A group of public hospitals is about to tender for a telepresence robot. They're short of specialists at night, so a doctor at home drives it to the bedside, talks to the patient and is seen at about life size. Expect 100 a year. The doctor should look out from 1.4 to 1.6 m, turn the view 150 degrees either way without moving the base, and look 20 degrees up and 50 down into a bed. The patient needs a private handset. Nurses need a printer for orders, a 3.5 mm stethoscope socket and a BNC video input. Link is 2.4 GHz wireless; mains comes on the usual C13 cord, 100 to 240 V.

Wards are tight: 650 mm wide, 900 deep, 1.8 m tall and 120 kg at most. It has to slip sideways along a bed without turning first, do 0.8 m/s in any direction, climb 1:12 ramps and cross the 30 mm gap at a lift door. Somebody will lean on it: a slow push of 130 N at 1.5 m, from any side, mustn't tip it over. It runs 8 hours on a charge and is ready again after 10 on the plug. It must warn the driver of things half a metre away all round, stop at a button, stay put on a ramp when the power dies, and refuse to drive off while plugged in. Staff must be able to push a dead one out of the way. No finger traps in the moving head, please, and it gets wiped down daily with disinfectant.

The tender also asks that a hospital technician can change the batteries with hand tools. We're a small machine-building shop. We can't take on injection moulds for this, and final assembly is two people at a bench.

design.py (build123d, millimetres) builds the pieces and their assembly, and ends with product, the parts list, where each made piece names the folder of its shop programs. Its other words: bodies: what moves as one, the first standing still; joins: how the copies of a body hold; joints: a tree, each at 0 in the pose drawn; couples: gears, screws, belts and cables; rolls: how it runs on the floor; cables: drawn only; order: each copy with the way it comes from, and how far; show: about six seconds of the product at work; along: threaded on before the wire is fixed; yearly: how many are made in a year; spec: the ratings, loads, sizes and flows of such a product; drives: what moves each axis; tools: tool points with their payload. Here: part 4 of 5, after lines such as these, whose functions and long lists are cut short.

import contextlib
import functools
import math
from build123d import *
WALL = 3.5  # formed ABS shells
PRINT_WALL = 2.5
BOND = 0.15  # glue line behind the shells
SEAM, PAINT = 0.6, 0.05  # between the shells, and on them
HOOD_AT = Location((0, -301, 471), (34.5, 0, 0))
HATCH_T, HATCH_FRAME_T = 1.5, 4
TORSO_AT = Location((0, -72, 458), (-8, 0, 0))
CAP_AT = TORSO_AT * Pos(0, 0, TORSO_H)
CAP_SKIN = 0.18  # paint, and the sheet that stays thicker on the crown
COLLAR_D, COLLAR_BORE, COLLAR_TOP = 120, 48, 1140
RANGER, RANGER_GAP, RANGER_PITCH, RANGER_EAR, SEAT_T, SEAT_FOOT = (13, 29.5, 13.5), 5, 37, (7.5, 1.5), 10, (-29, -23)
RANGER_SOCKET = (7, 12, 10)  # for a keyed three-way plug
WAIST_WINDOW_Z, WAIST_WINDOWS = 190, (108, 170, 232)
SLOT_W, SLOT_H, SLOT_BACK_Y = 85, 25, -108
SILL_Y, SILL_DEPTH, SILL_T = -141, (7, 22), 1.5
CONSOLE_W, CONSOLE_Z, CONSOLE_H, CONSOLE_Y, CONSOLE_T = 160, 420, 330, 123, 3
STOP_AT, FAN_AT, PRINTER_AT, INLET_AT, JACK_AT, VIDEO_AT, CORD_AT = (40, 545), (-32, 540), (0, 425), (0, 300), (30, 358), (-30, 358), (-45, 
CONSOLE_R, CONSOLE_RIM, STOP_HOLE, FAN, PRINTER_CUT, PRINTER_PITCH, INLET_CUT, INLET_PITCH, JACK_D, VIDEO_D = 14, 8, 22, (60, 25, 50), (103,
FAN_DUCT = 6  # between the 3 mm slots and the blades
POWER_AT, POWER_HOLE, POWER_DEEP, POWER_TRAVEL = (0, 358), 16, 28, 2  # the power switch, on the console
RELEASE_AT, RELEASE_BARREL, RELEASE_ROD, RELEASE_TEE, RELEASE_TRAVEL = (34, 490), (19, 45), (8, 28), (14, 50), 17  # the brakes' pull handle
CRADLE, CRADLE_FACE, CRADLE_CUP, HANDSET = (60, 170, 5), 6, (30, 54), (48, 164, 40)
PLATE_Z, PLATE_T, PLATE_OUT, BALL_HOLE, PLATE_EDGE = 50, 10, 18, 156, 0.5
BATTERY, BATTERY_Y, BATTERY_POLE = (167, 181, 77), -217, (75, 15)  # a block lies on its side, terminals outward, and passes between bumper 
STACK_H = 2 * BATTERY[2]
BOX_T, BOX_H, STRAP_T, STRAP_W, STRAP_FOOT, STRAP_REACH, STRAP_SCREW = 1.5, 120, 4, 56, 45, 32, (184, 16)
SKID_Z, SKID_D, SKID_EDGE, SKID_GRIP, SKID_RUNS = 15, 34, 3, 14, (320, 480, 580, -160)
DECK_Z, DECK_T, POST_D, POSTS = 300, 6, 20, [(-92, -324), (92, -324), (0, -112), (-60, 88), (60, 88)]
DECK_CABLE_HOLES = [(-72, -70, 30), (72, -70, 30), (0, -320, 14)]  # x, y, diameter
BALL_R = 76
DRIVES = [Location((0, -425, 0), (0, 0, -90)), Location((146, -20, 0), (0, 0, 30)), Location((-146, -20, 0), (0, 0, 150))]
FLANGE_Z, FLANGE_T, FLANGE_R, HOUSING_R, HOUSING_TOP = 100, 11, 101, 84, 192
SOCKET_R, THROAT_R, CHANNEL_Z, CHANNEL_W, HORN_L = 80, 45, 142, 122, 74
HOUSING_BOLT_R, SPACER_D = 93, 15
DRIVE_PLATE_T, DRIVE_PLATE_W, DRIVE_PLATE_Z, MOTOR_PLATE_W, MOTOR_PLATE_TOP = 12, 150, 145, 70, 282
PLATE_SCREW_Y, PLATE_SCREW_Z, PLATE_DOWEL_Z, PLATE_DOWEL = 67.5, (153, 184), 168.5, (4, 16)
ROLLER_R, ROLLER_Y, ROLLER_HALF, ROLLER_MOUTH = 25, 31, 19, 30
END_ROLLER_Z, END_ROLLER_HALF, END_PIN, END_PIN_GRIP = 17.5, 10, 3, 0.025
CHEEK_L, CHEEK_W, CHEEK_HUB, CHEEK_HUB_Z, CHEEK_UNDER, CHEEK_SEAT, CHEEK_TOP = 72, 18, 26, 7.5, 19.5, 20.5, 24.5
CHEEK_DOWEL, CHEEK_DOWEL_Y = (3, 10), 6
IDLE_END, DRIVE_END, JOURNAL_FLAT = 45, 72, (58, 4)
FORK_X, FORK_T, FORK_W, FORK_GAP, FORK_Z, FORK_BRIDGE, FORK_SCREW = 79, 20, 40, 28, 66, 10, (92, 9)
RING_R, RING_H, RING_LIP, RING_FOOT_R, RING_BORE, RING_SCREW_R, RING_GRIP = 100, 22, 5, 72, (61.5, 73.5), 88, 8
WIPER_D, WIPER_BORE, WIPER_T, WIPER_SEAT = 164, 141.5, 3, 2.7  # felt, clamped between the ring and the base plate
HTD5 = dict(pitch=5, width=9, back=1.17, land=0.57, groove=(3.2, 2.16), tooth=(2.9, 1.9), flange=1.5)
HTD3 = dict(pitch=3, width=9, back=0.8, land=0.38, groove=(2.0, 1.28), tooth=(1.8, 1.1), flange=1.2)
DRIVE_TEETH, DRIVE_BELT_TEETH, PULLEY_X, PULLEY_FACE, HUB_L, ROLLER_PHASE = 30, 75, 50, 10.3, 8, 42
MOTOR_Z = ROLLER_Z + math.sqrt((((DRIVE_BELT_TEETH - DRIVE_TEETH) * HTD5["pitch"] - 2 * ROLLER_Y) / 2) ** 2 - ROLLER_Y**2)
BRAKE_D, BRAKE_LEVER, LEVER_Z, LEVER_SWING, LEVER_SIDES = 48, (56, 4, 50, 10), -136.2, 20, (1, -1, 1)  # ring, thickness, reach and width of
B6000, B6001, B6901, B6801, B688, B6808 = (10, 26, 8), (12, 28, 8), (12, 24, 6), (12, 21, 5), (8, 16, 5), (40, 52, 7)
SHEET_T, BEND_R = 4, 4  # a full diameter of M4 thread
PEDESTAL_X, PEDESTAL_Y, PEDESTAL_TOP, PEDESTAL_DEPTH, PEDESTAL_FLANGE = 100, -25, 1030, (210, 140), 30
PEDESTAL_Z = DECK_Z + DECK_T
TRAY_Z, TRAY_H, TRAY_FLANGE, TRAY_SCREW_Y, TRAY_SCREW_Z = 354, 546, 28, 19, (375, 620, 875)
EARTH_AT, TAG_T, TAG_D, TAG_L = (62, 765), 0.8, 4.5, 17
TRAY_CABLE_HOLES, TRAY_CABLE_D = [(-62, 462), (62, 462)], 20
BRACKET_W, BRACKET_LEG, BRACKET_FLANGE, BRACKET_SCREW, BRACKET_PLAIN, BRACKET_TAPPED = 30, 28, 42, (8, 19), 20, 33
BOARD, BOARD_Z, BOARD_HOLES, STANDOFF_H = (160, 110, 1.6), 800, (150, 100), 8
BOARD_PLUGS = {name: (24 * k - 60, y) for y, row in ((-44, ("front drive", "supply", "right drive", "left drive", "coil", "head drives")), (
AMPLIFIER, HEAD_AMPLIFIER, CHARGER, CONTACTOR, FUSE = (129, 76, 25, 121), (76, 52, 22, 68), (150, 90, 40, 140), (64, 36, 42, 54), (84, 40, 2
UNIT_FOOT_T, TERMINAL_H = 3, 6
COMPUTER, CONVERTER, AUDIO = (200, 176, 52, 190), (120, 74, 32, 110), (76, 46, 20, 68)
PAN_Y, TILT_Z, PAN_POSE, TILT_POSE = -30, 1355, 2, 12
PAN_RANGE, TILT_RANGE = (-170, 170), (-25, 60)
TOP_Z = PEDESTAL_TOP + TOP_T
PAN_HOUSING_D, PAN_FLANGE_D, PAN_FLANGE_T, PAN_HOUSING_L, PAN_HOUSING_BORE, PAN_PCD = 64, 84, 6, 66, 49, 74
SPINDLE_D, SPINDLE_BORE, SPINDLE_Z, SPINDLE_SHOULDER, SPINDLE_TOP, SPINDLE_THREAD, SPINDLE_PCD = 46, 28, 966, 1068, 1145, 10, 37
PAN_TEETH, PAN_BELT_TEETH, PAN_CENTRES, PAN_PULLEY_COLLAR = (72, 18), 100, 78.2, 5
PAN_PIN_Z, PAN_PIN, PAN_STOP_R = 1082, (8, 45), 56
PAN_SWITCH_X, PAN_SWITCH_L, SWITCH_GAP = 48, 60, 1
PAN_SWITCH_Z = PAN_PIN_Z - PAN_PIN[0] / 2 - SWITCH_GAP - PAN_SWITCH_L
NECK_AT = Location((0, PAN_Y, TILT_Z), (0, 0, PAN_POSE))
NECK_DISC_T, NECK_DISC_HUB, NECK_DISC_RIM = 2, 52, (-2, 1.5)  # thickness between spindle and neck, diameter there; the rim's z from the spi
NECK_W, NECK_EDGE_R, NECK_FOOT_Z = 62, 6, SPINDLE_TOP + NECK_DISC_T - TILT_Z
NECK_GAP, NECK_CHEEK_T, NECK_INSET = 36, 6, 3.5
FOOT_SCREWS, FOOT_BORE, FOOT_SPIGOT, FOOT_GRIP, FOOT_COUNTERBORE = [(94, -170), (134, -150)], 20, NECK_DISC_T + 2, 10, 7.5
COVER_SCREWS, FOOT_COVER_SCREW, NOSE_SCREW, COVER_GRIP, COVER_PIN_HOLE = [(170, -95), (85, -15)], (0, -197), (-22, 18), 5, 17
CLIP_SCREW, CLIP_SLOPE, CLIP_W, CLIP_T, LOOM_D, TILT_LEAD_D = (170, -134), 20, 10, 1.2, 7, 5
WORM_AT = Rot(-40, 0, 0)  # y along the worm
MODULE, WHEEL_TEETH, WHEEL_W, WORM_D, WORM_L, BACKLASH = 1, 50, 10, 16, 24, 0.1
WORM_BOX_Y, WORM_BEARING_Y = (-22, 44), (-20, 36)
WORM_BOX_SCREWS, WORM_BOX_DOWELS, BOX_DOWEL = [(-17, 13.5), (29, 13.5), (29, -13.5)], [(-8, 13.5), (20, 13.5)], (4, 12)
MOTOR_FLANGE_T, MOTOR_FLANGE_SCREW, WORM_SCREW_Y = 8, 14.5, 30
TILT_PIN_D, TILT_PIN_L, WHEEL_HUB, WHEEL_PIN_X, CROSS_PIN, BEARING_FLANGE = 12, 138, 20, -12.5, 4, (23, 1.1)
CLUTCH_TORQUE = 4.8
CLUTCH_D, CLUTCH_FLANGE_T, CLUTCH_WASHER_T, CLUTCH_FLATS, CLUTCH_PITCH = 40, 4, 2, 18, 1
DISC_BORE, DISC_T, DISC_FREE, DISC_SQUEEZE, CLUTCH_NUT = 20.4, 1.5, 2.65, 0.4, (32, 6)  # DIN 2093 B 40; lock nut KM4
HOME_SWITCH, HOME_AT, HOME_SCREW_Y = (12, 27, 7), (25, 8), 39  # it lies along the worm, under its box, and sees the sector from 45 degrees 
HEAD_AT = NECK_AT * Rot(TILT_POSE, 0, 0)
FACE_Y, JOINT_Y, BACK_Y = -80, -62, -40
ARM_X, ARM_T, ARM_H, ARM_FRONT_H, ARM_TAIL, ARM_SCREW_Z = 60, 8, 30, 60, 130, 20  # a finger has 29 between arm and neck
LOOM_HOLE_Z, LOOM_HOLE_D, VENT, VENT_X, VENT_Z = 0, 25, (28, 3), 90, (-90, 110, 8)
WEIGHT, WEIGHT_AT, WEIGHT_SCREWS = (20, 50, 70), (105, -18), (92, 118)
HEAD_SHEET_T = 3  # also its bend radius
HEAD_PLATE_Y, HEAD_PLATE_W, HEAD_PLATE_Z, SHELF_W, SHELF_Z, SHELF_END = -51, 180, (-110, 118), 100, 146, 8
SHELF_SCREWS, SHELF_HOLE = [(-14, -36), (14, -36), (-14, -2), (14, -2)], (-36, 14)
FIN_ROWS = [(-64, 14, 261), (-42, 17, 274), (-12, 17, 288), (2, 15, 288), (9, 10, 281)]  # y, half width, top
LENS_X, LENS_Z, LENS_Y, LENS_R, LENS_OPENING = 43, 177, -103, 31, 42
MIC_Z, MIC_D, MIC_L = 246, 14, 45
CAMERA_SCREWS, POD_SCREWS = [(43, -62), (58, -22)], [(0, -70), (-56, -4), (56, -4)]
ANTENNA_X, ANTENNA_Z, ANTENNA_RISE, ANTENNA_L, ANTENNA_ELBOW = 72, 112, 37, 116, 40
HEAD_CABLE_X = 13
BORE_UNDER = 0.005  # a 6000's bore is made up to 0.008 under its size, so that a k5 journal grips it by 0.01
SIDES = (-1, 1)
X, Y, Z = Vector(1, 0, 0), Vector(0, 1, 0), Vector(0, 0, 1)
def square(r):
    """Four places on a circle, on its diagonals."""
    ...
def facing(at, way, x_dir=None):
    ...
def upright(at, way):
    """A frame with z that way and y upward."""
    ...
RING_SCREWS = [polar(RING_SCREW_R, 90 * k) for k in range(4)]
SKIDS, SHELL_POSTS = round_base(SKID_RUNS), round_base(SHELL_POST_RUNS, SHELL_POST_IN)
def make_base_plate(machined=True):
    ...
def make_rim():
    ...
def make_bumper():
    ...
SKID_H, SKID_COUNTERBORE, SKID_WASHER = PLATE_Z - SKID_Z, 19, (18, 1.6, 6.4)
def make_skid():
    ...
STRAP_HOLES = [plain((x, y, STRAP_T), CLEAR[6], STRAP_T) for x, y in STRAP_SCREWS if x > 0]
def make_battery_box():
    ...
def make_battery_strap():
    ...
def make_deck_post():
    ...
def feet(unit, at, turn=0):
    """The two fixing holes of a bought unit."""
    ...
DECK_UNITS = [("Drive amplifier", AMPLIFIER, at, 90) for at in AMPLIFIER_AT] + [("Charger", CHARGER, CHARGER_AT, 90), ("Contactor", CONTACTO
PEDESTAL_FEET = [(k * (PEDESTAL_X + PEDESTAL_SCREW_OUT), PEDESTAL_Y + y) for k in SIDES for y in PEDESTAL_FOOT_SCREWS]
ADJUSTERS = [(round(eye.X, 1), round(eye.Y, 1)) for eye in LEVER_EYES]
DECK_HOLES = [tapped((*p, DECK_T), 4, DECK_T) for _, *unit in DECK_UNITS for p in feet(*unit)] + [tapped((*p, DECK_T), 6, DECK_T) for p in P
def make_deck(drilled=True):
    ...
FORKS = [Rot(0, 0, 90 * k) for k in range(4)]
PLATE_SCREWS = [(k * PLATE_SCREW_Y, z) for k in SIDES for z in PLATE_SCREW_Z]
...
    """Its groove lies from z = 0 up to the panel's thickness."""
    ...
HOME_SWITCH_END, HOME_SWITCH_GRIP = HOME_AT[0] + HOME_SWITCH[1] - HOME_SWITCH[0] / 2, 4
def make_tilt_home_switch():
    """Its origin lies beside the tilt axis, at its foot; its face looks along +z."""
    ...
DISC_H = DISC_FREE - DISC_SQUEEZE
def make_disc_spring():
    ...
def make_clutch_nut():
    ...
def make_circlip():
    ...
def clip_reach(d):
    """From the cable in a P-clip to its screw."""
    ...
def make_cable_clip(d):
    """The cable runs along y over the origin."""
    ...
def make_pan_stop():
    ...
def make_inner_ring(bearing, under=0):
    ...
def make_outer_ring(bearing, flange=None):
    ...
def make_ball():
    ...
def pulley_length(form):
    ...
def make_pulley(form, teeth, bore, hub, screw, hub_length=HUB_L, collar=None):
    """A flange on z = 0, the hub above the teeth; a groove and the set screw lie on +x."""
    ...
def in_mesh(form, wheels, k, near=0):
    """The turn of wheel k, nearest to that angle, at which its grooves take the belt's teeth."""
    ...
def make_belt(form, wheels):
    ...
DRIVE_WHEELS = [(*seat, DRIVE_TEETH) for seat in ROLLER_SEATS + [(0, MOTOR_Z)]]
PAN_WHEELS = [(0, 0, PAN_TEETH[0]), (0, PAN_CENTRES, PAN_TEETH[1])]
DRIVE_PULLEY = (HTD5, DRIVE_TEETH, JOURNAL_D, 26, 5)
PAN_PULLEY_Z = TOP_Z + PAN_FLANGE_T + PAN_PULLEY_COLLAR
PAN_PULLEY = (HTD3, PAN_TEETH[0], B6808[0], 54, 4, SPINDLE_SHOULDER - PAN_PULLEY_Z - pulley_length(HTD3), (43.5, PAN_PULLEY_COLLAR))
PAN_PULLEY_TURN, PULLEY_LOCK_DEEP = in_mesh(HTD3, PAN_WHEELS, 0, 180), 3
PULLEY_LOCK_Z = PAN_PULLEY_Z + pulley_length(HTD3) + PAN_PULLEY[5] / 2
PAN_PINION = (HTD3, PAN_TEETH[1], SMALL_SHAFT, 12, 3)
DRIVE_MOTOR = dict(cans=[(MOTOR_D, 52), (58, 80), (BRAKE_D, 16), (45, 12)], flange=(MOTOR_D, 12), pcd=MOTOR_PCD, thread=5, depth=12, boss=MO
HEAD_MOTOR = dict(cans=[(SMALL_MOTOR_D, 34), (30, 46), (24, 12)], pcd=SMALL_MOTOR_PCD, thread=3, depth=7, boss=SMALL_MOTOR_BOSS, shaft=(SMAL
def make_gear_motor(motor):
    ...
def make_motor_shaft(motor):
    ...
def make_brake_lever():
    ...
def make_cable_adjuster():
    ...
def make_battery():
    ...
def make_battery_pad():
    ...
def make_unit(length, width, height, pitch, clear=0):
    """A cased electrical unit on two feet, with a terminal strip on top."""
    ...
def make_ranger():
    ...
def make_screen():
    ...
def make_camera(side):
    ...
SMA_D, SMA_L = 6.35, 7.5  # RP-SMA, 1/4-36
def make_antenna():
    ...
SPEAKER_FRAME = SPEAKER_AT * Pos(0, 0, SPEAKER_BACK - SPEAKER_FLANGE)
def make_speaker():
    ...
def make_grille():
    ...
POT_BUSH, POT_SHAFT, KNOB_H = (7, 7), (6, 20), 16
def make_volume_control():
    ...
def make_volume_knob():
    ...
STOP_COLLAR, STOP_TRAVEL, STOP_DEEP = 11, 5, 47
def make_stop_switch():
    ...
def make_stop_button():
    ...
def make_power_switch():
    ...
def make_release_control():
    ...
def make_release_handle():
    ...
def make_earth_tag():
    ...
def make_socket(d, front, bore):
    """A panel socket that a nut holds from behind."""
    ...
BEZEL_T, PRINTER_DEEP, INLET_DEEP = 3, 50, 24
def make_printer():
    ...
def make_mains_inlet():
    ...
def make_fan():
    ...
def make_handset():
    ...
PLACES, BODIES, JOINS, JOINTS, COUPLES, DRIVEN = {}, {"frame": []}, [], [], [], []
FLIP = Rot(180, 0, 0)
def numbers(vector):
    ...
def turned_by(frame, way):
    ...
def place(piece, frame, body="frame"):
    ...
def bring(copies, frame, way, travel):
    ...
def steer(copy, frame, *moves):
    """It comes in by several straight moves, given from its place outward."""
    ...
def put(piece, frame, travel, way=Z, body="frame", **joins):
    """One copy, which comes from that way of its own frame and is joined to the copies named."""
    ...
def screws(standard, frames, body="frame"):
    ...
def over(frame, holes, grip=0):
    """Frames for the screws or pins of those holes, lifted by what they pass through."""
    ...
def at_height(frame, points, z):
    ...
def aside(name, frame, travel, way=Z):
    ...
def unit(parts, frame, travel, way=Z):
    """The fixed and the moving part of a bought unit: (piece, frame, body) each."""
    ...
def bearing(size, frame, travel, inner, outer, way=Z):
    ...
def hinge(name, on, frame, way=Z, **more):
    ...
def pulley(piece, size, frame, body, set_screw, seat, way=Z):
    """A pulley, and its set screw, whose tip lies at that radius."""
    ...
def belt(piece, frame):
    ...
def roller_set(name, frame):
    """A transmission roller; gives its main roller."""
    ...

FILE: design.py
def ball_drive(name, frame):
    housing = put("Ball housing", frame, 100)
    for k, turn in enumerate(FORKS, 1):
        with aside(f"{name} fork {k}", frame * turn, 40, -Z):
            fork = put("Guide fork", frame * turn, 40)
            axle = frame * turn * facing((GUIDE_X, 0, BALL_R), Y, X)
            hinge(f"{name} guide {k}", "frame", axle)
            put("Guide roller", axle, 30, Y, f"{name} guide {k}")
            put("ISO2338 6x40", axle * Pos(0, 0, -FORK_W / 2), 45, press=fork)
        screws("ISO4762 M5x20", over(frame * turn, FORK_HOLES, FLANGE_T))
    rear, front = (frame * facing((k * HORN_L / 2, 0, 0), k * X, k * Y) for k in SIDES)
    for side in (rear, front):
        for dowel in at_height(side, PLATE_DOWELS, -PLATE_DOWEL[1] / 2):
            put("ISO2338 4x16", dowel, 20, press=housing)
    put("Bearing plate", rear, 20)
    screws("ISO4762 M5x20", at_height(rear, PLATE_SCREWS, DRIVE_PLATE_T))
    contact = math.degrees(math.asin(ROLLER_Y / (BALL_R + ROLLER_R)))
    turns = [in_mesh(HTD5, DRIVE_WHEELS, k, 90 - side * (contact + ROLLER_PHASE)) for k, side in enumerate(SIDES)] + [in_mesh(HTD5, DRIVE_WHEELS, 2, 90)]
    bodies, sets = [f"{name} roller A", f"{name} roller B", f"{name} motor"], []
    for body, seat, turn in zip(bodies, ROLLER_SEATS, turns):
        with aside(body, frame, 130, X):
            sets.append(roller_set(body, frame * Location((0, *seat), (turn, 0, 0))))
    put("Motor plate", front, 45)
    screws("ISO4762 M5x20", at_height(front, PLATE_SCREWS, DRIVE_PLATE_T))
    face = front * Pos(0, MOTOR_Z)
    hinge(bodies[2], "frame", face)
    side = LEVER_SIDES[DRIVE_NAMES.index(name)]
    ring = face * Location((0, 0, LEVER_Z), (0, 0, 90 - side * (90 + LEVER_SWING / 2)))
    hinge(f"{name} brake", "frame", ring, side * Z, range=[0, LEVER_SWING])
    *motor, _ = unit([("Drive motor", face), ("Drive motor shaft", face * Rot(0, 0, turns[2]), bodies[2]), ("Brake lever", ring, f"{name} brake")], face, 45, -Z)
    lift = PULLEY_X - HORN_L / 2
    wheels = [pulley("Drive pulley", DRIVE_PULLEY, front * Location((x, y, lift), (0, 0, turn)), body, "ISO4026 M5x8", JOURNAL_FLAT[1]) for (x, y, _), turn, body in zip(DRIVE_WHEELS, turns, bodies)]
    loop = belt("Drive belt", front * Pos(0, 0, lift + pulley_length(HTD5) / 2))
    bring([place("ISO7089 M5", at) for at in at_height(front, MOTOR_SCREWS, DRIVE_PLATE_T)], front, Z, 20)
    screws("ISO4762 M5x20", at_height(front, MOTOR_SCREWS, DRIVE_PLATE_T + 1))  # tightened last, with the belt taut
    COUPLES.extend([
        {"follows": bodies[0], "drive": f"{name} ball", "between": [sets[0], f"Ball-{DRIVES.index(frame) + 1}"], "friction": True},
        {"follows": bodies[2], "drive": bodies[0], "between": [wheels[2], wheels[0]], "belt": loop},
        {"follows": bodies[1], "drive": bodies[2], "between": [wheels[1], wheels[2]], "belt": loop},
        {"follows": f"{name} brake", "drive": "release", "ratio": round(LEVER_SWING / RELEASE_TRAVEL, 3), "cable": True},
    ])
    DRIVEN.append({"joint": f"{name} ball", "by": motor, "rated": 9, "peak": 15, "speed": 680, "brake": True})  # 3 N m x 76 / 25; at the peak the rollers slip; the brake holds 9


def base():
    plate_at, top = Pos(0, 0, PLATE_Z), PLATE_Z + PLATE_T
    plate = put("Base plate", plate_at, 100)
    put("Rim", Pos(0, 0, top), 50, weld=plate)
    put("Bumper", Location(), 100, snap=plate)
    bring([place("Skid", at) for at in at_height(Location(), SKIDS, SKID_Z)], plate_at, -Z, 20)
    seats = [at * FLIP for at in at_height(Location(), SKIDS, PLATE_Z - SKID_GRIP)]
    bring([place("Skid washer", seat) for seat in seats], plate_at, -Z, 30)
    screws("ISO4762 M6x25", [seat * Pos(0, 0, SKID_WASHER[1]) for seat in seats])
    box = Pos(0, BATTERY_Y, top)
    put("Battery box", box, 240)
    for name, frame in zip(DRIVE_NAMES, DRIVES):
        bring([place("Drive spacer", at) for at in at_height(frame, square(HOUSING_BOLT_R), top)], frame, Z, 70)
        with aside(f"{name} drive", frame, 250):
            ball_drive(name, frame)
        screws("ISO4762 M8x60", at_height(frame, square(HOUSING_BOLT_R), FLANGE_Z + FLANGE_T))
        centre = frame * Pos(0, 0, BALL_R)
        hinge(f"{name} ball", "frame", centre, X)  # its driven axis; the ball also rolls freely across it
        put("Ball", centre, 140, -Z, f"{name} ball")
        put("Wiper", frame * Pos(0, 0, PLATE_Z - WIPER_SEAT), 60, -Z)
        put("Retainer ring", frame * Pos(0, 0, PLATE_Z - RING_H), 60, -Z)
        screws("ISO4762 M5x16", [at * FLIP for at in at_height(frame, RING_SCREWS, PLATE_Z - RING_GRIP)])
    bring([place("Deck post", at) for at in at_height(Location(), POSTS + SHELL_POSTS, top)], box, Z, 240)
    screws("ISO4762 M8x25", [at * FLIP for at in at_height(Location(), POSTS + SHELL_POSTS, PLATE_Z)])
    deck = put("Deck", Pos(0, 0, DECK_Z), 30)
    screws("ISO4762 M8x25", at_height(Location(), POSTS, PEDESTAL_Z))
    for x, y, d in DECK_CABLE_HOLES:
        put(f"Grommet {d}", Pos(x, y, DECK_Z), 15, snap=deck)
    for name, at in zip(DRIVE_NAMES, at_height(Location(), ADJUSTERS, PEDESTAL_Z)):
        with aside(f"{name} adjuster", at, 20):
            put("Cable adjuster", at, 20)
            put("ISO4035 M6", at, 20, -Z)
    for piece, size, at, turn in DECK_UNITS:
        put(piece, Location((*at, PEDESTAL_Z), (0, 0, turn)), 60)
        screws("ISO4762 M4x8", at_height(Location(), feet(size, at, turn), PEDESTAL_Z + UNIT_FOOT_T))
    for k in SIDES:
        end = box * Location((0, 0, BOX_T), (0, 0, 90 - 90 * k))
        lower = end * Pos(BATTERY[0] / 2, 0, BATTERY[2] / 2)
        steer(place("Battery", lower), end, BATTERY[2] * Z, 320 * X)
        put("Battery", lower * Pos(0, 0, BATTERY[2]) * FLIP, 320, X)
        with aside(f"strap {k}", end, 240):
            strap = put("Battery strap", end, 240)
            put("Battery pad", end * Pos(0, 0, STACK_H), 60, -X, glue=strap)
        screws("ISO4762 M6x16", over(end, STRAP_HOLES))


def on_tray(x, z, side):
    """A frame on the tray's front (-1) or back (1)."""
    return upright((x, PEDESTAL_Y + SHEET_T * (side > 0), z), side * Y)


def brackets(frames):
    for frame in frames:
        put("Shell bracket", frame, 20, X)
        screws("ISO4762 M4x8", over(frame, BRACKET_LEG_HOLES))


def pedestal():
    with aside("pedestal", Location(), 80):
        tray = put("Equipment tray", Pos(0, PEDESTAL_Y), 50)
        for at in TRAY_CABLE_HOLES:
            put(f"Grommet {TRAY_CABLE_D}", on_tray(*at, -1) * FLIP, 15, -Z, snap=tray)
        for piece, size, at, turn, side in TRAY_UNITS:
            put(piece, on_tray(*at, side) * Rot(0, 0, turn), 70)
            screws("ISO4762 M4x8", [on_tray(*p, side) * Pos(0, 0, UNIT_FOOT_T) for p in feet(size, at, turn)])
        put("Earth tag", on_tray(*EARTH_AT, 1) * Rot(0, 0, -90), 15)
        screws("ISO4762 M4x6", [on_tray(*EARTH_AT, 1) * Pos(0, 0, TAG_T)])
        board = on_tray(0, BOARD_Z, -1)
        bring([place("Board standoff", at) for at in at_height(board, BOARD_SCREWS, 0)], board, Z, 20)
        put("Lower controller", board * Pos(0, 0, STANDOFF_H), 30)
        screws("ISO4762 M3x6", at_height(board, BOARD_SCREWS, STANDOFF_H + BOARD[2]))
        for piece, k in (("Pedestal right", -1), ("Pedestal left", 1)):
            with aside(piece.lower(), Location(), 70, k * X):
                put(piece, Location((k * PEDESTAL_X, PEDESTAL_Y, 0), (0, 0, 90 - 90 * k)), 50, X)
                brackets(rear_brackets(k))
            screws("ISO4762 M4x8", [facing((k * PEDESTAL_X, PEDESTAL_Y + TRAY_SCREW_Y, z), k * X) for z in TRAY_SCREW_Z])
    screws("ISO4762 M6x10", at_height(Location(), PEDESTAL_FEET, PEDESTAL_Z + SHEET_T))
    brackets(skirt_brackets(-1) + skirt_brackets(1))


def rangers(frames):
    for frame in frames:
        put("Ranger", frame, 15, -Z)
    screws("TAPPING 2.9x9.5", [frame * Pos(0, -RANGER_PITCH / 2) * FLIP for frame in frames])


def lower_shell():
    with aside("lower shell", Location(), 950):
        skirt = put("Skirt", Location(), 250)
        put("Hatch frame", HOOD_AT * Pos(0, 0, -WALL - BOND - HATCH_FRAME_T), 260, turned_by(HOOD_AT.inverse(), -Z), glue=skirt)
        for piece in RAIL_ZONES:
            put(piece, Location(), 90, -Z, glue=skirt)
        rangers(SKIRT_RANGERS)
        put("Hatch", HOOD_AT * Pos(0, 0, PAINT), 20)
        screws("ISO7380 M3x10", [frame * Pos(0, 0, PAINT + HATCH_T) for frame in HATCH_SCREW_FRAMES])
    bring([place("Skirt washer", frame * Pos(0, 0, PAINT)) for frame in SKIRT_SCREW_FRAMES], TORSO_AT, Z, 10)
    screws("ISO7380 M4x10", [frame * Pos(0, 0, PAINT + 1) for frame in SKIRT_SCREW_FRAMES])
    brackets(front_brackets(-1) + front_brackets(1))
    for piece, end in (("Rear band", 1), ("Band", -1)):
        put(piece, Location(), 500, end * Y)
        screws("TAPPING 3.5x13", [frame * Pos(0, 0, PAINT) for frame in BAND_SCREWS_OF[end]])


def pan_drive():
    plate, top = Pos(0, PAN_Y, PEDESTAL_TOP), Pos(0, PAN_Y, TOP_Z)
    hinge("pan", "frame", NECK_AT, range=[limit - PAN_POSE for limit in PAN_RANGE])
    with aside("pan drive", plate, 110):
        put("Top plate", plate, 20)
        housing = put("Pan housing", top, 70)
        screws("ISO4762 M4x12", over(top, PAN_HOUSING_HOLES))
        rings = [bearing("6808", top * Pos(0, 0, PAN_FLANGE_T - B6808[2]), 15, "pan", "frame")]
        spindle_at = Location((0, PAN_Y, SPINDLE_Z), (0, 0, PAN_POSE))
        with aside("spindle", top, 90):
            spindle = put("Pan spindle", spindle_at, 50, body="pan")
            wheel_at = Location((0, PAN_Y, PAN_PULLEY_Z), (0, 0, PAN_PULLEY_TURN))
            wheel = put("Pan pulley", wheel_at, 110, -Z, "pan")
            screws("ISO4026 M4x10", [wheel_at * facing((B6808[0] / 2 + 10 - PULLEY_LOCK_DEEP, 0, PULLEY_LOCK_Z - PAN_PULLEY_Z), X)], "pan")
            put("ISO2338 8x45", spindle_at * facing((0, SPINDLE_BORE / 2, PAN_PIN_Z - SPINDLE_Z), Y), 15, body="pan", press=spindle)
        put("Pan spacer", top * Pos(0, 0, PAN_FOOT + B6808[2]), 70, -Z, "pan")
        rings.append(bearing("6808", top * Pos(0, 0, PAN_FOOT + B6808[2]) * FLIP, 20, "pan", "frame"))
        JOINS.extend([[inner, spindle, "press"] for inner, _ in rings] + [[rings[0][1], housing, "press"]])
        put("Spindle nut", top * Pos(0, 0, PAN_FOOT) * FLIP, 20, body="pan")
        face, turn = plate * Pos(0, PAN_CENTRES), Rot(0, 0, in_mesh(HTD3, PAN_WHEELS, 1, 90))
        hinge("pan motor", "frame", face)
        motor = unit([("Pan motor", face), ("Pan motor shaft", face * turn, "pan motor")], face, 40, -Z)
        screws("ISO4762 M3x12", at_height(top, PAN_MOTOR_SCREWS, 0))
        pinion = pulley("Pan pinion", PAN_PINION, Pos(0, PAN_Y + PAN_CENTRES, PAN_PULLEY_Z + pulley_length(HTD3)) * turn * FLIP, "pan motor", "ISO4026 M3x3", HEAD_MOTOR["shaft"][2], -Z)
        loop = belt("Pan belt", Pos(0, PAN_Y, PAN_PULLEY_Z + pulley_length(HTD3) / 2))
        put("Pan stop", top * Pos(0, -PAN_STOP_R), 20)
        put("ISO4032 M8", plate * Pos(0, -PAN_STOP_R) * FLIP, 15)
        put("Pan home switch", Pos(PAN_SWITCH_X, PAN_Y, PAN_SWITCH_Z), 25)
        put("ISO4035 M8x1", plate * Pos(PAN_SWITCH_X, 0) * FLIP, 20)
        for seat, at in zip(CAP_SEATS, CAP_POSTS):
            put("Cap post", top * Location((*at, 0), (0, 0, math.degrees(math.atan2(seat.z_dir.Y, seat.z_dir.X)))), 20)
        screws("TAPPING 3.5x16", [at * FLIP for at in at_height(plate, CAP_POSTS, 0)])
    screws("ISO4762 M5x20", at_height(top, TOP_SCREWS, 0))
    bring([place("ISO7040 M5", at * FLIP) for at in at_height(plate, TOP_SCREWS, -SHEET_T)], plate, -Z, 15)
    COUPLES.append({"follows": "pan motor", "drive": "pan", "between": [pinion, wheel], "belt": loop})
    DRIVEN.append({"joint": "pan", "by": motor, "rated": 3.5, "peak": 6, "speed": 90})  # 0.95 N m x 4, less the belt's loss


def slide(name, frame, way, travel):
    JOINTS.append({"name": name, "type": "slide", "on": "frame", "moves": name, "at": numbers(frame.position), "axis": numbers(turned_by(frame, way)), "range": [0, travel]})


def console():
    """It is wired while the torso is still open on all sides."""
    with aside("console", TORSO_AT, 100, Y):
        panel = put("Console", TORSO_AT, 100)
        for frame in INSERT_FRAMES:
            put("INSERT M4x6", TORSO_AT * frame, 15, press=panel)
        stop, power, release, fan, printer, inlet, jack, cord, video = (TORSO_AT * on_console(*at) for at in (STOP_AT, POWER_AT, RELEASE_AT, FAN_AT, PRINTER_AT, INLET_AT, JACK_AT, CORD_AT, VIDEO_AT))
        behind = Pos(0, 0, -CONSOLE_T) * FLIP
        slide("stop", stop, -Z, STOP_TRAVEL)
        unit([("Stop switch", stop), ("Stop button", stop, "stop")], stop, 70)
        put("Stop nut", stop * behind, 130)
        slide("power", power, -Z, POWER_TRAVEL)
        unit([("Power switch", power), ("Power button", power * Pos(0, 0, -3), "power")], power, 60)
        put("Power nut", power * behind, 130)
        slide("release", release, Z, RELEASE_TRAVEL)
        unit([("Release control", release), ("Release handle", release, "release")], release, 70)
        put("Stop nut", release * behind, 130)
        put("Fan", fan * Pos(0, 0, -CONSOLE_T - FAN_DUCT), 130, -Z)
        screws("ISO7380 M4x40", at_height(fan, FAN_SCREWS, 0))
        bring([place("ISO10511 M4", at * FLIP) for at in at_height(fan, FAN_SCREWS, -CONSOLE_T - FAN_DUCT - FAN[1])], fan, -Z, 110)
        put("Printer", printer, 80)
        put("Mains inlet", inlet, 60)
        screws("TAPPING 2.9x9.5", [TORSO_AT * frame * Pos(0, 0, BEZEL_T) for frame in PANEL_SCREWS])
        for piece, nut, frame in (("Stethoscope jack", "Jack nut", jack), ("Handset jack", "Jack nut", cord), ("Video socket", "Video nut", video)):
            put(piece, frame, 45)
            put(nut, frame * behind, 130)
    screws("ISO4762 M4x8", [frame * Pos(BRACKET_TAPPED, 0, CONSOLE_BOSS_FLOOR) for side in SIDES for frame in rear_brackets(side)])


def torso():
    with aside("torso front", TORSO_AT, 230, -Y):
        front = put("Torso front", TORSO_AT, 200)
        with aside("waist rail", TORSO_AT, 170, Y):
            rail = put("Waist rail", TORSO_AT, 100, glue=front)
            put("Slot sill", TORSO_AT * Pos(0, SILL_Y, SLOT_FLOOR + 0.05), 40, -Y, glue=rail)
            put("Waist window", TORSO_AT * upright((0, SLOT_BACK_Y + 0.05, WAIST_WINDOW_Z), Y), 40, -Y, glue=rail)
        rangers([TORSO_AT * frame for frame in (*WAIST_RANGERS, SLOT_RANGER)])
        for piece in ("Right chest lug", "Left chest lug"):
            put(piece, TORSO_AT, 140, Y, glue=front)
        seat = TORSO_AT * SPEAKER_AT
        ring = put("Speaker ring", seat, 30, glue=front)
        put("Grille", seat * Pos(0, 0, GRILLE_SEAT), 15, glue=ring)
        put("Speaker", TORSO_AT * SPEAKER_FRAME, 60, -Z)
        screws("TAPPING 3.5x9.5", [at * FLIP for at in at_height(TORSO_AT * SPEAKER_FRAME, SPEAKER_SCREWS, 0)])
        skin = TORSO_AT * KNOB_FRAME
        hinge("volume", "frame", skin, range=[-150, 150])
        pot = skin * Pos(0, 0, -WALL)
        _, shaft = unit([("Volume control", pot), ("Volume shaft", pot, "volume")], pot, 160, -Z)
        put("Volume nut", skin * Pos(0, 0, PAINT), 25)
        put("Volume knob", skin * Pos(0, 0, 1), 25, body="volume", press=shaft)
    screws("TAPPING 3.5x13", [frame * Pos(BRACKET_PLAIN, 0, -SHEET_T) * FLIP for side in SIDES for frame in front_brackets(side)])
    with aside("torso back", TORSO_AT, 200, Y):
        back = put("Torso back", TORSO_AT, 200)
        cradle = put("Handset cradle", TORSO_AT * HANDSET_FRAME, 30, glue=back)
    screws("ISO7380 M4x10", [TORSO_AT * frame * Pos(0, 0, CAP_SKIN) for frame in BACK_SCREW_FRAMES])
    put("Handset", TORSO_AT * HANDSET_FRAME * Pos(0, CUP_FLOOR + HANDSET[1] / 2, CRADLE_FACE + 0.3), 60, Y, rests=cradle)
    with aside("cap", Location(), 100):
        cap = put("Shoulder cap", CAP_AT, 60)
        put("Neck collar", Pos(0, PAN_Y, COLLAR_TOP), 30, turned_by(CAP_AT, Z), glue=cap)
    screws("TAPPING 3.5x13", [CAP_AT * frame * Pos(0, 0, CAP_SKIN) for frame in CAP_SCREW_FRAMES])


def flat_on(frame, x):
    """The frame of a plate that lies across the tilt axis, from that x on."""
    return frame * facing((x, 0, 0), X, Y)


CLIPS = {1: LOOM_D, -1: TILT_LEAD_D}


def clip_at(side):
    """The frame of the cable clip inside that cheek."""
    return NECK_AT * facing((side * NECK_GAP / 2, *CLIP_SCREW), -side * X, Z.rotate(Axis.X, CLIP_SLOPE)) * Pos(-clip_reach(CLIPS[side]), 0)


def neck_cheek(side):
    with aside(f"cheek {side}", NECK_AT, 70, side * X):
        cheek = put("Neck cheek", flat_on(NECK_AT, min(side * COVER_SEAT, side * NECK_GAP / 2)), 30, body="pan")
        _, outer = bearing("F6801", NECK_AT * facing((side * TILT_BEARING_X, 0, 0), side * X), 15, "tilt", "pan", -Z)
        put(f"Cable clip {CLIPS[side]}", clip_at(side), 15, body="pan")
        screws("ISO4762 M4x8", [clip_at(side) * Pos(clip_reach(CLIPS[side]), 0, 2 * CLIP_T)], "pan")
        if side < 0:
            foot = NECK_AT * WORM_AT * facing((-NECK_GAP / 2, 0, HOME_AT[1]), X, Y)
            put("Tilt home switch", foot, 20, body="pan")
            screws("ISO4762 M3x10", [foot * Pos(HOME_SCREW_Y, 0, HOME_SWITCH_GRIP)], "pan")
    screws("ISO7380 M5x16", on_cheek(side, FOOT_SCREWS), "pan")
    JOINS.append([outer, cheek, "press"])


def on_cheek(side, points, out=0):
    return [NECK_AT * facing((side * (COVER_SEAT + out), *p), side * X) for p in points]


def neck():
    put("Neck disc", NECK_AT * Pos(0, 0, NECK_FOOT_Z - NECK_DISC_T), 20, body="pan")
    with aside("neck foot", NECK_AT, 20):
        foot = put("Neck foot", NECK_AT, 20, body="pan")
        put("Cable bush", NECK_AT * Pos(0, 0, NECK_FOOT_Z - FOOT_SPIGOT) * FLIP, 15, body="pan", press=foot)
    screws("ISO4762 M4x20", over(NECK_AT, FOOT_TOP_HOLES), "pan")
    neck_cheek(-1)
    axle = HEAD_AT * facing((0, 0, 0), X, Z)
    hinge("tilt", "pan", axle, range=[limit - TILT_POSE for limit in TILT_RANGE])
    with aside("tilt pin", axle, 100):
        put("Tilt pin", axle, 50, body="tilt")
        hub = put("Clutch hub", axle, 100, body="tilt")
        put("ISO2338 4x20", axle * facing((-WHEEL_HUB / 2, 0, WHEEL_PIN_X), X), 30, body="tilt", press=hub)
        wheel, z = put("Worm wheel", axle, 90, body="tilt"), WHEEL_W / 2
        for piece, thick in (("Clutch washer", CLUTCH_WASHER_T), ("Disc spring", DISC_H), ("Clutch nut", CLUTCH_NUT[1])):
            put(piece, axle * Pos(0, 0, z), 80, body="tilt")
            z += thick
    frame = NECK_AT * WORM_FRAME
    spun, face = frame * Rot(0, 0, WORM_TURN), frame * Pos(0, 0, WORM_BOX_Y[1] + MOTOR_FLANGE_T)
    hinge("worm", "pan", frame)
    with aside("worm drive", frame, 60, -Y):
        box = put("Worm box", frame, 50, body="pan")
        with aside("worm", frame, 80):
            worm = put("Worm", spun, 50, body="worm")
            rings = [bearing(size, frame * Pos(0, 0, z), 15, "worm", "pan", way) for size, z, way in zip(("688", "6001"), WORM_BEARING_Y, (-Z, Z))]
            put("Circlip", spun * Pos(0, 0, WORM_BOX_Y[1]), 10, body="worm", snap=worm)
        JOINS.extend([[inner, worm, "press"] for inner, _ in rings] + [[rings[1][1], box, "press"]])
        with aside("tilt motor", frame, 35):
            flange = frame * Pos(0, 0, WORM_BOX_Y[1])
            put("Motor flange", flange, 20, body="pan")
            motor = unit([("Tilt motor", face * Rot(0, 0, 45) * FLIP, "pan"), ("Tilt motor shaft", face * Rot(0, 0, -90) * FLIP, "worm")], face, 40)
            screws("ISO4762 M3x10", [at * FLIP for at in at_height(flange, TILT_MOTOR_SCREWS, FLANGE_COUNTERBORE[1])], "pan")
        screws("ISO4762 M3x14", at_height(flange, FLANGE_SCREWS, MOTOR_FLANGE_T), "pan")
        screws("ISO4026 M3x4", [frame * facing((0, -HEAD_MOTOR["shaft"][2] - 4, WORM_SCREW_Y), -Y)], "worm")
    for side in SIDES:
        if side > 0:
            neck_cheek(side)
        for dowel in on_cheek(side, BOX_DOWELS, -BOX_DOWEL[1]):
            put("ISO2338 4x12", dowel, 20, body="pan", press=box)
        screws("ISO4762 M3x12", on_cheek(side, BOX_SCREWS), "pan")
    put("Neck nose", NECK_AT, 60, -COVER_SPLIT.z_dir, "pan")
    for side in SIDES:
        screws("ISO7380 M4x10", on_cheek(side, [NOSE_SCREW], COVER_GRIP), "pan")
    COUPLES.append({"follows": "worm", "drive": "tilt", "ratio": WHEEL_TEETH, "between": [worm, wheel]})
    DRIVEN.append({"joint": "tilt", "by": motor, "rated": CLUTCH_TORQUE, "peak": CLUTCH_TORQUE, "speed": 60})  # the clutch passes no more of the motor's 0.3 N m x 50 x 0.42; a lead of 3.6 degrees locks itself


def neck_covers():
    for piece, side in (("Neck cover right", -1), ("Neck cover left", 1)):
        steer(place(piece, NECK_AT, "pan"), NECK_AT, side * (ARM_X - NECK_W / 2 - 1) * X, 260 * Y)
        screws("ISO7380 M4x10", on_cheek(side, [FOOT_COVER_SCREW, *COVER_SCREWS], COVER_GRIP), "pan")

def head():
    for side in SIDES:
        arm = put("Head arm", flat_on(HEAD_AT, side * (ARM_X + ARM_T / 2) - ARM_T / 2), 20, side * Z, "tilt")
        put("ISO2338 4x30", HEAD_AT * Pos(side * (ARM_X + ARM_T / 2), 0, -ARM_H / 2), 40, body="tilt", press=arm)
    with aside("screen back", HEAD_AT, 40, -Y):
        put("Screen back", HEAD_AT, 30, body="tilt")
        for side in SIDES:
            socket = HEAD_AT * upright((side * ANTENNA_X, BACK_Y, ANTENNA_Z), Y)
            put("Antenna", socket * Rot(0, 0, 90 + side * (90 - ANTENNA_RISE)), 20, body="tilt")
            put("Antenna nut", socket * Pos(0, 0, -PRINT_WALL) * FLIP, 30, body="tilt")
    plate = put("Head plate", HEAD_AT, 90, -Y, "tilt")
    put(f"Grommet {LOOM_HOLE_D}", HEAD_AT * Location(across(HEAD_PLATE_Y)) * Pos(HEAD_CABLE_X, LOOM_HOLE_Z), 15, body="tilt", snap=plate)
    screws("ISO7380 M4x12", at_height(HEAD_AT * Location(across(PLATE_FRONT_Y)), ARM_SCREWS, 0), "tilt")
    shelf = HEAD_AT * Pos(0, 0, SHELF_Z)
    with aside("cameras", shelf, 30):
        put("Camera plate", shelf, 20, body="tilt")
        for piece, side in (("Zoom camera", -1), ("Wide camera", 1)):
            put(piece, shelf * Pos(side * LENS_X, 0, HEAD_SHEET_T), 20, body="tilt")
        screws("ISO4762 M3x8", [at * FLIP for at in at_height(shelf, CAMERA_HOLES, 0)], "tilt")
    screws("ISO4762 M3x6", at_height(shelf, SHELF_SCREWS, HEAD_SHEET_T), "tilt")
    put(f"Grommet {SHELF_HOLE[1]}", shelf * Pos(0, SHELF_HOLE[0], -HEAD_SHEET_T), 70, body="tilt", snap=plate)
    with aside("pod", shelf, 80):
        pod = put("Camera pod", HEAD_AT, 80, body="tilt")
        put("Microphone", HEAD_AT * Location(across(FIN_ROWS[0][0] + MIC_L - 2)) * Pos(0, MIC_Z), 80, body="tilt", glue=pod)
    screws("TAPPING 2.9x9.5", [at * FLIP for at in at_height(shelf, POD_SCREWS, 0)], "tilt")
    put("Screen", HEAD_AT * Location(across(PLATE_FRONT_Y)), 60, body="tilt")
    screws("ISO7380 M4x12", [HEAD_AT * facing((x, HEAD_PLATE_Y + 4, z), Y) for x, z in VESA_SCREWS], "tilt")
    put("Bezel", HEAD_AT, 50, -Y, "tilt")
    screws("TAPPING 2.9x13", [HEAD_AT * facing((x, JOINT_Y + 3, z), Y) for x, z in BEZEL_SCREWS], "tilt")
    for side in SIDES:
        seat = HEAD_AT * facing((side * (ARM_X + ARM_T), *WEIGHT_AT), side * X, Y)
        put("Counterweight", seat, 30, body="tilt")
        screws("ISO4762 M5x25", over(seat, WEIGHT_HOLES), "tilt")


DRIVE_NAMES = ("front", "left", "right")
for stage in (base, pedestal, lower_shell, pan_drive, console, torso, neck, head, neck_covers):
    stage()


def copies(piece, shape):
    return [at * shape for at in PLACES[piece]]


if __name__ == "__main__":
    assembly = Compound(children=[
        *copies("Base plate", make_base_plate()),  # Base plate
        *copies("Rim", make_rim()),  # Rim
        *copies("Bumper", make_bumper()),  # Bumper
        *copies("Skid", make_skid()),  # Skid
        *copies("Skid washer", make_sleeve(*SKID_WASHER)),  # Skid washer
        *copies("Drive spacer", make_sleeve(SPACER_D, FLANGE_Z - PLATE_Z - PLATE_T, 8.4)),  # Drive spacer
        *copies("Ball housing", make_ball_housing()),  # Ball housing
        *copies("Guide fork", make_guide_fork()),  # Guide fork
        *copies("Guide roller", make_guide_roller()),  # Guide roller
        *copies("Bearing plate", make_bearing_plate()),  # Bearing plate
        *copies("Main roller", make_main_roller()),  # Main roller
        *copies("Bearing 6901 inner", make_inner_ring(B6901)),  # Bearing 6901 inner
        *copies("Bearing 6901 outer", make_outer_ring(B6901)),  # Bearing 6901 outer
        *copies("Roller cheek", make_roller_cheek()),  # Roller cheek
        *copies("End roller", make_end_roller()),  # End roller
        *copies("End bush", make_end_bush()),  # End bush
        *copies("End pin", make_sleeve(END_PIN, CHEEK_HUB)),  # End pin
        *copies("Idle journal", make_idle_journal()),  # Idle journal
        *copies("Drive journal", make_drive_journal()),  # Drive journal
        *copies("Bearing 6000 inner", make_inner_ring(B6000, BORE_UNDER)),  # Bearing 6000 inner
        *copies("Bearing 6000 outer", make_outer_ring(B6000)),  # Bearing 6000 outer
        *copies("Motor plate", make_motor_plate()),  # Motor plate
        *copies("Drive motor", make_gear_motor(DRIVE_MOTOR)),  # Drive motor
        *copies("Drive motor shaft", make_motor_shaft(DRIVE_MOTOR)),  # Drive motor shaft
        *copies("Brake lever", make_brake_lever()),  # Brake lever
        *copies("Drive pulley", make_pulley(*DRIVE_PULLEY)),  # Drive pulley
        *copies("Drive belt", make_belt(HTD5, DRIVE_WHEELS)),  # Drive belt
        *copies("Ball", make_ball()),  # Ball
        *copies("Wiper", make_wiper()),  # Wiper
        *copies("Retainer ring", make_retainer_ring()),  # Retainer ring
        *copies("Battery box", make_battery_box()),  # Battery box
        *copies("Battery", make_battery()),  # Battery
        *copies("Battery strap", make_battery_strap()),  # Battery strap
        *copies("Battery pad", make_battery_pad()),  # Battery pad
        *copies("Deck post", make_deck_post()),  # Deck post
        *copies("Deck", make_deck()),  # Deck
        *copies("Grommet 30", make_grommet(30)),  # Grommet 30
        *copies("Grommet 14", make_grommet(14)),  # Grommet 14
        *copies("Cable adjuster", make_cable_adjuster()),  # Cable adjuster
        *copies("Drive amplifier", make_unit(*AMPLIFIER)),  # Drive amplifier
        *copies("Charger", make_unit(*CHARGER)),  # Charger
        *copies("Contactor", make_unit(*CONTACTOR)),  # Contactor
        *copies("Fuse block", make_unit(*FUSE)),  # Fuse block
        *copies("Equipment tray", make_equipment_tray()),  # Equipment tray
        *copies("Grommet 20", make_grommet(20)),  # Grommet 20
        *copies("Head amplifier", make_unit(*HEAD_AMPLIFIER)),  # Head amplifier
        *copies("Audio amplifier", make_unit(*AUDIO)),  # Audio amplifier
        *copies("Computer", make_unit(*COMPUTER, 2)),  # Computer
        *copies("Converter", make_unit(*CONVERTER)),  # Converter
        *copies("Earth tag", make_earth_tag()),  # Earth tag
        *copies("Board standoff", make_standoff(3, 5.5, STANDOFF_H)),  # Board standoff
        *copies("Lower controller", make_lower_controller()),  # Lower controller
        *copies("Pedestal right", make_pedestal_right()),  # Pedestal right
        *copies("Shell bracket", make_shell_bracket()),  # Shell bracket
        *copies("Pedestal left", make_pedestal_left()),  # Pedestal left
        *copies("Skirt", make_skirt()),  # Skirt
        *copies("Hatch frame", make_hatch_frame()),  # Hatch frame
        *copies("Nose rail", make_nose_rail()),  # Nose rail
        *copies("Ranger", make_ranger()),  # Ranger
        *copies("Right rail", make_right_rail()),  # Right rail
        *copies("Left rail", make_left_rail()),  # Left rail
        *copies("Right quarter rail", make_right_quarter_rail()),  # Right quarter rail
        *copies("Left quarter rail", make_left_quarter_rail()),  # Left quarter rail
        *copies("Rear rail", make_rear_rail()),  # Rear rail
        *copies("Rear band", make_rear_band()),  # Rear band
        *copies("Band", make_band()),  # Band
        *copies("Hatch", make_hatch()),  # Hatch
        *copies("Skirt washer", make_sleeve(12, 1, 4.3)),  # Skirt washer
        *copies("Top plate", make_top_plate()),  # Top plate
        *copies("Pan housing", make_pan_housing()),  # Pan housing
        *copies("Pan spacer", make_pan_spacer()),  # Pan spacer
        *copies("Bearing 6808 inner", make_inner_ring(B6808)),  # Bearing 6808 inner
        *copies("Bearing 6808 outer", make_outer_ring(B6808)),  # Bearing 6808 outer
        *copies("Pan spindle", make_pan_spindle()),  # Pan spindle
        *copies("Pan pulley", make_pulley(*PAN_PULLEY)),  # Pan pulley
        *copies("Spindle nut", make_nut(B6808[0], 46, 6, 43.5)),  # Spindle nut
        *copies("Pan motor", make_gear_motor(HEAD_MOTOR)),  # Pan motor
        *copies("Pan motor shaft", make_motor_shaft(HEAD_MOTOR)),  # Pan motor shaft
        *copies("Pan pinion", make_pulley(*PAN_PINION)),  # Pan pinion
        *copies("Pan belt", make_belt(HTD3, PAN_WHEELS)),  # Pan belt
        *copies("Pan stop", make_pan_stop()),  # Pan stop
        *copies("Pan home switch", make_sleeve(8, PAN_SWITCH_L)),  # Pan home switch
        *copies("Cap post", make_cap_post()),  # Cap post
        *copies("Torso front", make_torso_front()),  # Torso front
        *copies("Waist rail", make_waist_rail()),  # Waist rail
        *copies("Slot sill", make_slot_sill()),  # Slot sill
        *copies("Waist window", make_waist_window()),  # Waist window
        *copies("Right chest lug", make_right_chest_lug()),  # Right chest lug
        *copies("Left chest lug", make_left_chest_lug()),  # Left chest lug
        *copies("Speaker ring", make_speaker_ring()),  # Speaker ring
        *copies("Speaker", make_speaker()),  # Speaker
        *copies("Grille", make_grille()),  # Grille
        *copies("Volume control", make_volume_control()),  # Volume control
        *copies("Volume shaft", make_sleeve(*POT_SHAFT)),  # Volume shaft
        *copies("Volume nut", make_nut(POT_BUSH[0], 10, 2.5)),  # Volume nut
        *copies("Volume knob", make_volume_knob()),  # Volume knob
        *copies("Torso back", make_torso_back()),  # Torso back
        *copies("Console", make_console()),  # Console
        *copies("Stop switch", make_stop_switch()),  # Stop switch
        *copies("Stop button", make_stop_button()),  # Stop button
        *copies("Stop nut", make_nut(STOP_HOLE, 27, 6)),  # Stop nut
        *copies("Power switch", make_power_switch()),  # Power switch
        *copies("Power button", make_sleeve(POWER_HOLE - 4, 5)),  # Power button
        *copies("Power nut", make_nut(POWER_HOLE, 19, 3)),  # Power nut
        *copies("Release control", make_release_control()),  # Release control
        *copies("Release handle", make_release_handle()),  # Release handle
        *copies("Fan", make_fan()),  # Fan
        *copies("Printer", make_printer()),  # Printer
        *copies("Mains inlet", make_mains_inlet()),  # Mains inlet
        *copies("Stethoscope jack", make_socket(JACK_D, 2, 3.6)),  # Stethoscope jack
        *copies("Handset jack", make_socket(JACK_D, 2, 3.6)),  # Handset jack
        *copies("Jack nut", make_nut(JACK_D, 8, 2)),  # Jack nut
        *copies("Video socket", make_socket(VIDEO_D, 14, 8)),  # Video socket
        *copies("Video nut", make_nut(VIDEO_D, 13, 2.5)),  # Video nut
        *copies("Handset cradle", make_handset_cradle()),  # Handset cradle
        *copies("Handset", make_handset()),  # Handset
        *copies("Shoulder cap", make_shoulder_cap()),  # Shoulder cap
        *copies("Neck collar", make_neck_collar()),  # Neck collar
        *copies("Neck disc", make_neck_disc()),  # Neck disc
        *copies("Neck foot", make_neck_foot()),  # Neck foot
        *copies("Cable bush", make_cable_bush()),  # Cable bush
        *copies("Neck cheek", make_neck_cheek()),  # Neck cheek
        *copies("Cable clip 7", make_cable_clip(LOOM_D)),  # Cable clip 7
        *copies("Cable clip 5", make_cable_clip(TILT_LEAD_D)),  # Cable clip 5
        *copies("Bearing F6801 inner", make_inner_ring(B6801)),  # Bearing F6801 inner
        *copies("Bearing F6801 outer", make_outer_ring(B6801, BEARING_FLANGE)),  # Bearing F6801 outer
        *copies("Tilt pin", make_tilt_pin()),  # Tilt pin
        *copies("Clutch hub", make_clutch_hub()),  # Clutch hub
        *copies("Worm wheel", make_worm_wheel()),  # Worm wheel
        *copies("Clutch washer", make_clutch_washer()),  # Clutch washer
        *copies("Disc spring", make_disc_spring()),  # Disc spring
        *copies("Clutch nut", make_clutch_nut()),  # Clutch nut
        *copies("Worm box", make_worm_box()),  # Worm box
        *copies("Worm", make_worm()),  # Worm
        *copies("Bearing 688 inner", make_inner_ring(B688)),  # Bearing 688 inner
        *copies("Bearing 688 outer", make_outer_ring(B688)),  # Bearing 688 outer
        *copies("Bearing 6001 inner", make_inner_ring(B6001)),  # Bearing 6001 inner
        *copies("Bearing 6001 outer", make_outer_ring(B6001)),  # Bearing 6001 outer
        *copies("Circlip", make_circlip()),  # Circlip
        *copies("Motor flange", make_motor_flange()),  # Motor flange
        *copies("Tilt motor", make_gear_motor(HEAD_MOTOR)),  # Tilt motor
        *copies("Tilt motor shaft", make_motor_shaft(HEAD_MOTOR)),  # Tilt motor shaft
        *copies("Tilt home switch", make_tilt_home_switch()),  # Tilt home switch
        *copies("Neck nose", make_neck_nose()),  # Neck nose
        *copies("Neck cover right", make_neck_cover_right()),  # Neck cover right
        *copies("Neck cover left", make_neck_cover_left()),  # Neck cover left
        *copies("Head arm", make_head_arm()),  # Head arm
        *copies("Screen back", make_screen_back()),  # Screen back
        *copies("Antenna", make_antenna()),  # Antenna
        *copies("Antenna nut", make_nut(SMA_D, 8, 2)),  # Antenna nut
        *copies("Head plate", make_head_plate()),  # Head plate
        *copies("Grommet 25", make_grommet(25)),  # Grommet 25
        *copies("Camera plate", make_camera_plate()),  # Camera plate
        *copies("Zoom camera", make_camera(-1)),  # Zoom camera
        *copies("Wide camera", make_camera(1)),  # Wide camera
        *copies("Camera pod", make_camera_pod()),  # Camera pod
        *copies("Microphone", make_sleeve(MIC_D, MIC_L)),  # Microphone
        *copies("Screen", make_screen()),  # Screen
        *copies("Bezel", make_bezel()),  # Bezel
        *copies("Counterweight", make_counterweight()),  # Counterweight
        *copies("ISO10511 M4", make_lock_nut(4, 7, 3.2, 5)),  # ISO10511 M4
        *copies("ISO7040 M5", make_lock_nut(5, 8, 4.7, 6.2)),  # ISO7040 M5
        *copies("ISO2338 3x10", make_sleeve(*CHEEK_DOWEL)),  # ISO2338 3x10
        *copies("ISO2338 4x12", make_sleeve(*BOX_DOWEL)),  # ISO2338 4x12
        *copies("ISO2338 4x16", make_sleeve(*PLATE_DOWEL)),  # ISO2338 4x16
        *copies("ISO2338 4x20", make_sleeve(4, 20)),  # ISO2338 4x20
        *copies("ISO2338 4x30", make_sleeve(4, 30)),  # ISO2338 4x30
        *copies("ISO2338 6x40", make_sleeve(6, 40)),  # ISO2338 6x40
        *copies("ISO2338 8x45", make_sleeve(8, 45)),  # ISO2338 8x45
        *copies("ISO4026 M3x3", make_screw("ISO4026 M3x3")),  # ISO4026 M3x3
        *copies("ISO4026 M3x4", make_screw("ISO4026 M3x4")),  # ISO4026 M3x4
        *copies("ISO4026 M4x10", make_screw("ISO4026 M4x10")),  # ISO4026 M4x10
        *copies("ISO4026 M5x8", make_screw("ISO4026 M5x8")),  # ISO4026 M5x8
        *copies("ISO4032 M8", make_nut(8, 13, 6.8)),  # ISO4032 M8
        *copies("INSERT M4x6", make_insert()),  # INSERT M4x6
        *copies("ISO4035 M6", make_nut(6, 10, 3.2)),  # ISO4035 M6
        *copies("ISO4035 M8x1", make_nut(8, 13, 4)),  # ISO4035 M8x1
        *copies("ISO4762 M3x10", make_screw("ISO4762 M3x10")),  # ISO4762 M3x10
        *copies("ISO4762 M3x12", make_screw("ISO4762 M3x12")),  # ISO4762 M3x12
        *copies("ISO4762 M3x14", make_screw("ISO4762 M3x14")),  # ISO4762 M3x14
        *copies("ISO4762 M3x6", make_screw("ISO4762 M3x6")),  # ISO4762 M3x6
        *copies("ISO4762 M3x8", make_screw("ISO4762 M3x8")),  # ISO4762 M3x8
        *copies("ISO4762 M4x12", make_screw("ISO4762 M4x12")),  # ISO4762 M4x12
        *copies("ISO4762 M4x20", make_screw("ISO4762 M4x20")),  # ISO4762 M4x20
        *copies("ISO4762 M4x6", make_screw("ISO4762 M4x6")),  # ISO4762 M4x6
        *copies("ISO4762 M4x8", make_screw("ISO4762 M4x8")),  # ISO4762 M4x8
        *copies("ISO4762 M5x16", make_screw("ISO4762 M5x16")),  # ISO4762 M5x16
        *copies("ISO4762 M5x20", make_screw("ISO4762 M5x20")),  # ISO4762 M5x20
        *copies("ISO4762 M5x25", make_screw("ISO4762 M5x25")),  # ISO4762 M5x25
        *copies("ISO4762 M6x10", make_screw("ISO4762 M6x10")),  # ISO4762 M6x10
        *copies("ISO4762 M6x16", make_screw("ISO4762 M6x16")),  # ISO4762 M6x16
        *copies("ISO4762 M6x25", make_screw("ISO4762 M6x25")),  # ISO4762 M6x25
        *copies("ISO4762 M8x25", make_screw("ISO4762 M8x25")),  # ISO4762 M8x25
        *copies("ISO4762 M8x60", make_screw("ISO4762 M8x60")),  # ISO4762 M8x60
        *copies("ISO7089 M5", make_sleeve(10, 1, 5.3)),  # ISO7089 M5
        *copies("ISO7380 M3x10", make_screw("ISO7380 M3x10")),  # ISO7380 M3x10
        *copies("ISO7380 M4x10", make_screw("ISO7380 M4x10")),  # ISO7380 M4x10
        *copies("ISO7380 M4x12", make_screw("ISO7380 M4x12")),  # ISO7380 M4x12
        *copies("ISO7380 M4x40", make_screw("ISO7380 M4x40")),  # ISO7380 M4x40
        *copies("ISO7380 M5x16", make_screw("ISO7380 M5x16")),  # ISO7380 M5x16
        *copies("TAPPING 2.9x13", make_screw("TAPPING 2.9x13")),  # TAPPING 2.9x13
        *copies("TAPPING 2.9x9.5", make_screw("TAPPING 2.9x9.5")),  # TAPPING 2.9x9.5
        *copies("TAPPING 3.5x13", make_screw("TAPPING 3.5x13")),  # TAPPING 3.5x13
        *copies("TAPPING 3.5x16", make_screw("TAPPING 3.5x16")),  # TAPPING 3.5x16
        *copies("TAPPING 3.5x9.5", make_screw("TAPPING 3.5x9.5")),  # TAPPING 3.5x9.5
    ])

# ================================================================ electrics
# Rails
#   24 V, 40 A: on each side two batteries in series. Each string's plus goes to a 25 A fuse of its own in the fuse block, and its minus to the bar, on 4 mm2 leads.
#     Two-core branches: the charger (6 A in, fuse 10 A), the converter (fuse 7.5 A) and the lower controller (fuse 2 A), which measures
#     the battery's voltage there and feeds the three brakes (0.25 A each) from it.
#   24 V switched, 40 A: from the contactor to the three drive amplifiers (15 A peak each), which are linked by two-core cables and return on a
#     lead of their own; and through the block's 5 A fuse, on a two-core cable, to the two head amplifiers (3 A peak each).
#   12 V, 10 A: from the converter, which the power switch turns on, to the computer and the lower controller; the computer passes it on to
#     screen, cameras, audio amplifier, printer and fan. Without it the contactor drops.
#   5 V, 1.5 A: from the lower controller's own regulator, to its processor, the rangers and the encoders.
#   Mains, 100 to 240 V, 2.3 A: from the inlet (fuse 4 A) to the isolated charger only. Its earth also goes to a screw of its own on the tray, with a loop that stays slack
#     when the console is drawn off and its mains lead is taut.
# Loads
#   Each ball motor with its brake and encoder: its drive amplifier, one 7 mm cable. Each amplifier's command, encoder and brake lines: the lower controller, a 4 mm cable.
#   Pan and tilt motors with their encoders: the head amplifiers, 5 mm cables; the tilt cable passes the spindle and also carries the tilt home switch.
#   Each of the five encoders: a quadrature counter of its own on the lower controller.
#   Pan home switch: an input of the lower controller. The 37 rangers: its 40 analogue inputs, by four looms with a core and a plug for each ranger.
#   Stop button: in series with the contactor's coil and the watchdog's transistor, and with the coil of the travel relay on the lower controller.
#   Travel relay: it lifts the spring-applied brakes and enables the drive amplifiers. Its coil also runs through the charger's inhibit contact, which is
#     open while mains is present. So the stop button, the watchdog, a flat battery and live mains at the inlet each leave the robot braked; a cord without live mains does not.
#   Brake release: it needs no current. While its handle is pulled, three Bowden cables lift the brakes' levers, with about 45 N.
#   No two plugs of the lower controller are alike: each has a family or a number of ways of its own.
#   Screen, cameras, microphone and antennas: the computer, by one 7 mm loom through the spindle that is split up at the screen's plug. Its leads end in
#     keyed crimp plugs under 10 across, which pass every opening one after the other; the cameras' are threaded before the pod goes on.
#   Loom and tilt cable bear 360 degrees of twist a metre, and hang free for 0.7 m or more up to their clips in the neck: 240 at the ends of the pan.
#     Beyond its clip the loom lies slack in the neck's bend and slides 30 under the tilt pin as the head tilts.
#   Speaker and volume control: the audio amplifier. Handset, stethoscope jack, video socket, printer and fan: the computer.


def cable(d, *corners, finish="black rubber", bend=0):
    """A lead through those corners, each rounded to 3.3 diameters or to bend; a corner is a point of the frame, or (body, point)."""
    bodies, points = zip(*[(c[0], c[1]) if isinstance(c, list) else ("frame", Vector(c)) for c in corners])
    ways = [(b - a).normalized() for a, b in zip(points, points[1:])]
    through = [(bodies[0], points[0], ways[0])]
    for body, at, before, after in zip(bodies[1:], points[1:], ways, ways[1:]):
        reach = max(max(3.3 * d, bend) * math.tan(math.radians(before.get_angle(after)) / 2), d)
        through += [(body, at - before * reach, before), (body, at + after * reach, after)]
    through.append((bodies[-1], points[-1], ways[-1]))
    spaced = [p for p, q in zip(through, through[1:]) if (q[1] - p[1]).length > 2 or p is through[0]] + through[-1:]
    return {"d": d, "finish": finish, "through": [[body, numbers(at), numbers(way)] for body, at, way in spaced]}


def on(frame, *points, body="frame"):
    return [[body, (frame * Pos(p)).position] for p in points]


def arch(a, b, z):
    """From one terminal that looks up, over to another."""
    return a, (*a[:2], z), (*b[:2], z), b


def plug(name, out):
    """The last two corners of a lead to the lower controller."""
    return on(on_tray(0, BOARD_Z, -1), *[(*BOARD_PLUGS[name], STANDOFF_H + BOARD[2] + z) for z in (out, 0)])


def lane(name, out, z):
    """The same, with the corner above or below them."""
    last = plug(name, out)
    return (last[0][1].X, last[0][1].Y, z), *last


def terminal(size, x, z, side, out):
    """The last two corners of a lead to a unit on the tray."""
    return on(on_tray(x, z, side), (0, 0, size[2] + out), (0, 0, size[2]))


def to_computer(x, z, out, rise):
    last = terminal(COMPUTER, x, z, 1, out)
    return (x, last[0][1].Y, rise), *last


def chain(frames, *onward):
    """A loom from each ranger to the next, and from the last one onward."""
    leave = lambda frame, y: on(frame, (0, y, -RANGER_SOCKET[2]), (0, y, -RANGER_SOCKET[2] - 12))
    return [cable(3, *leave(a, 3), *leave(b, -3)[::-1]) for a, b in zip(frames, frames[1:])] + [cable(3, *leave(frames[-1], 3), *onward)]
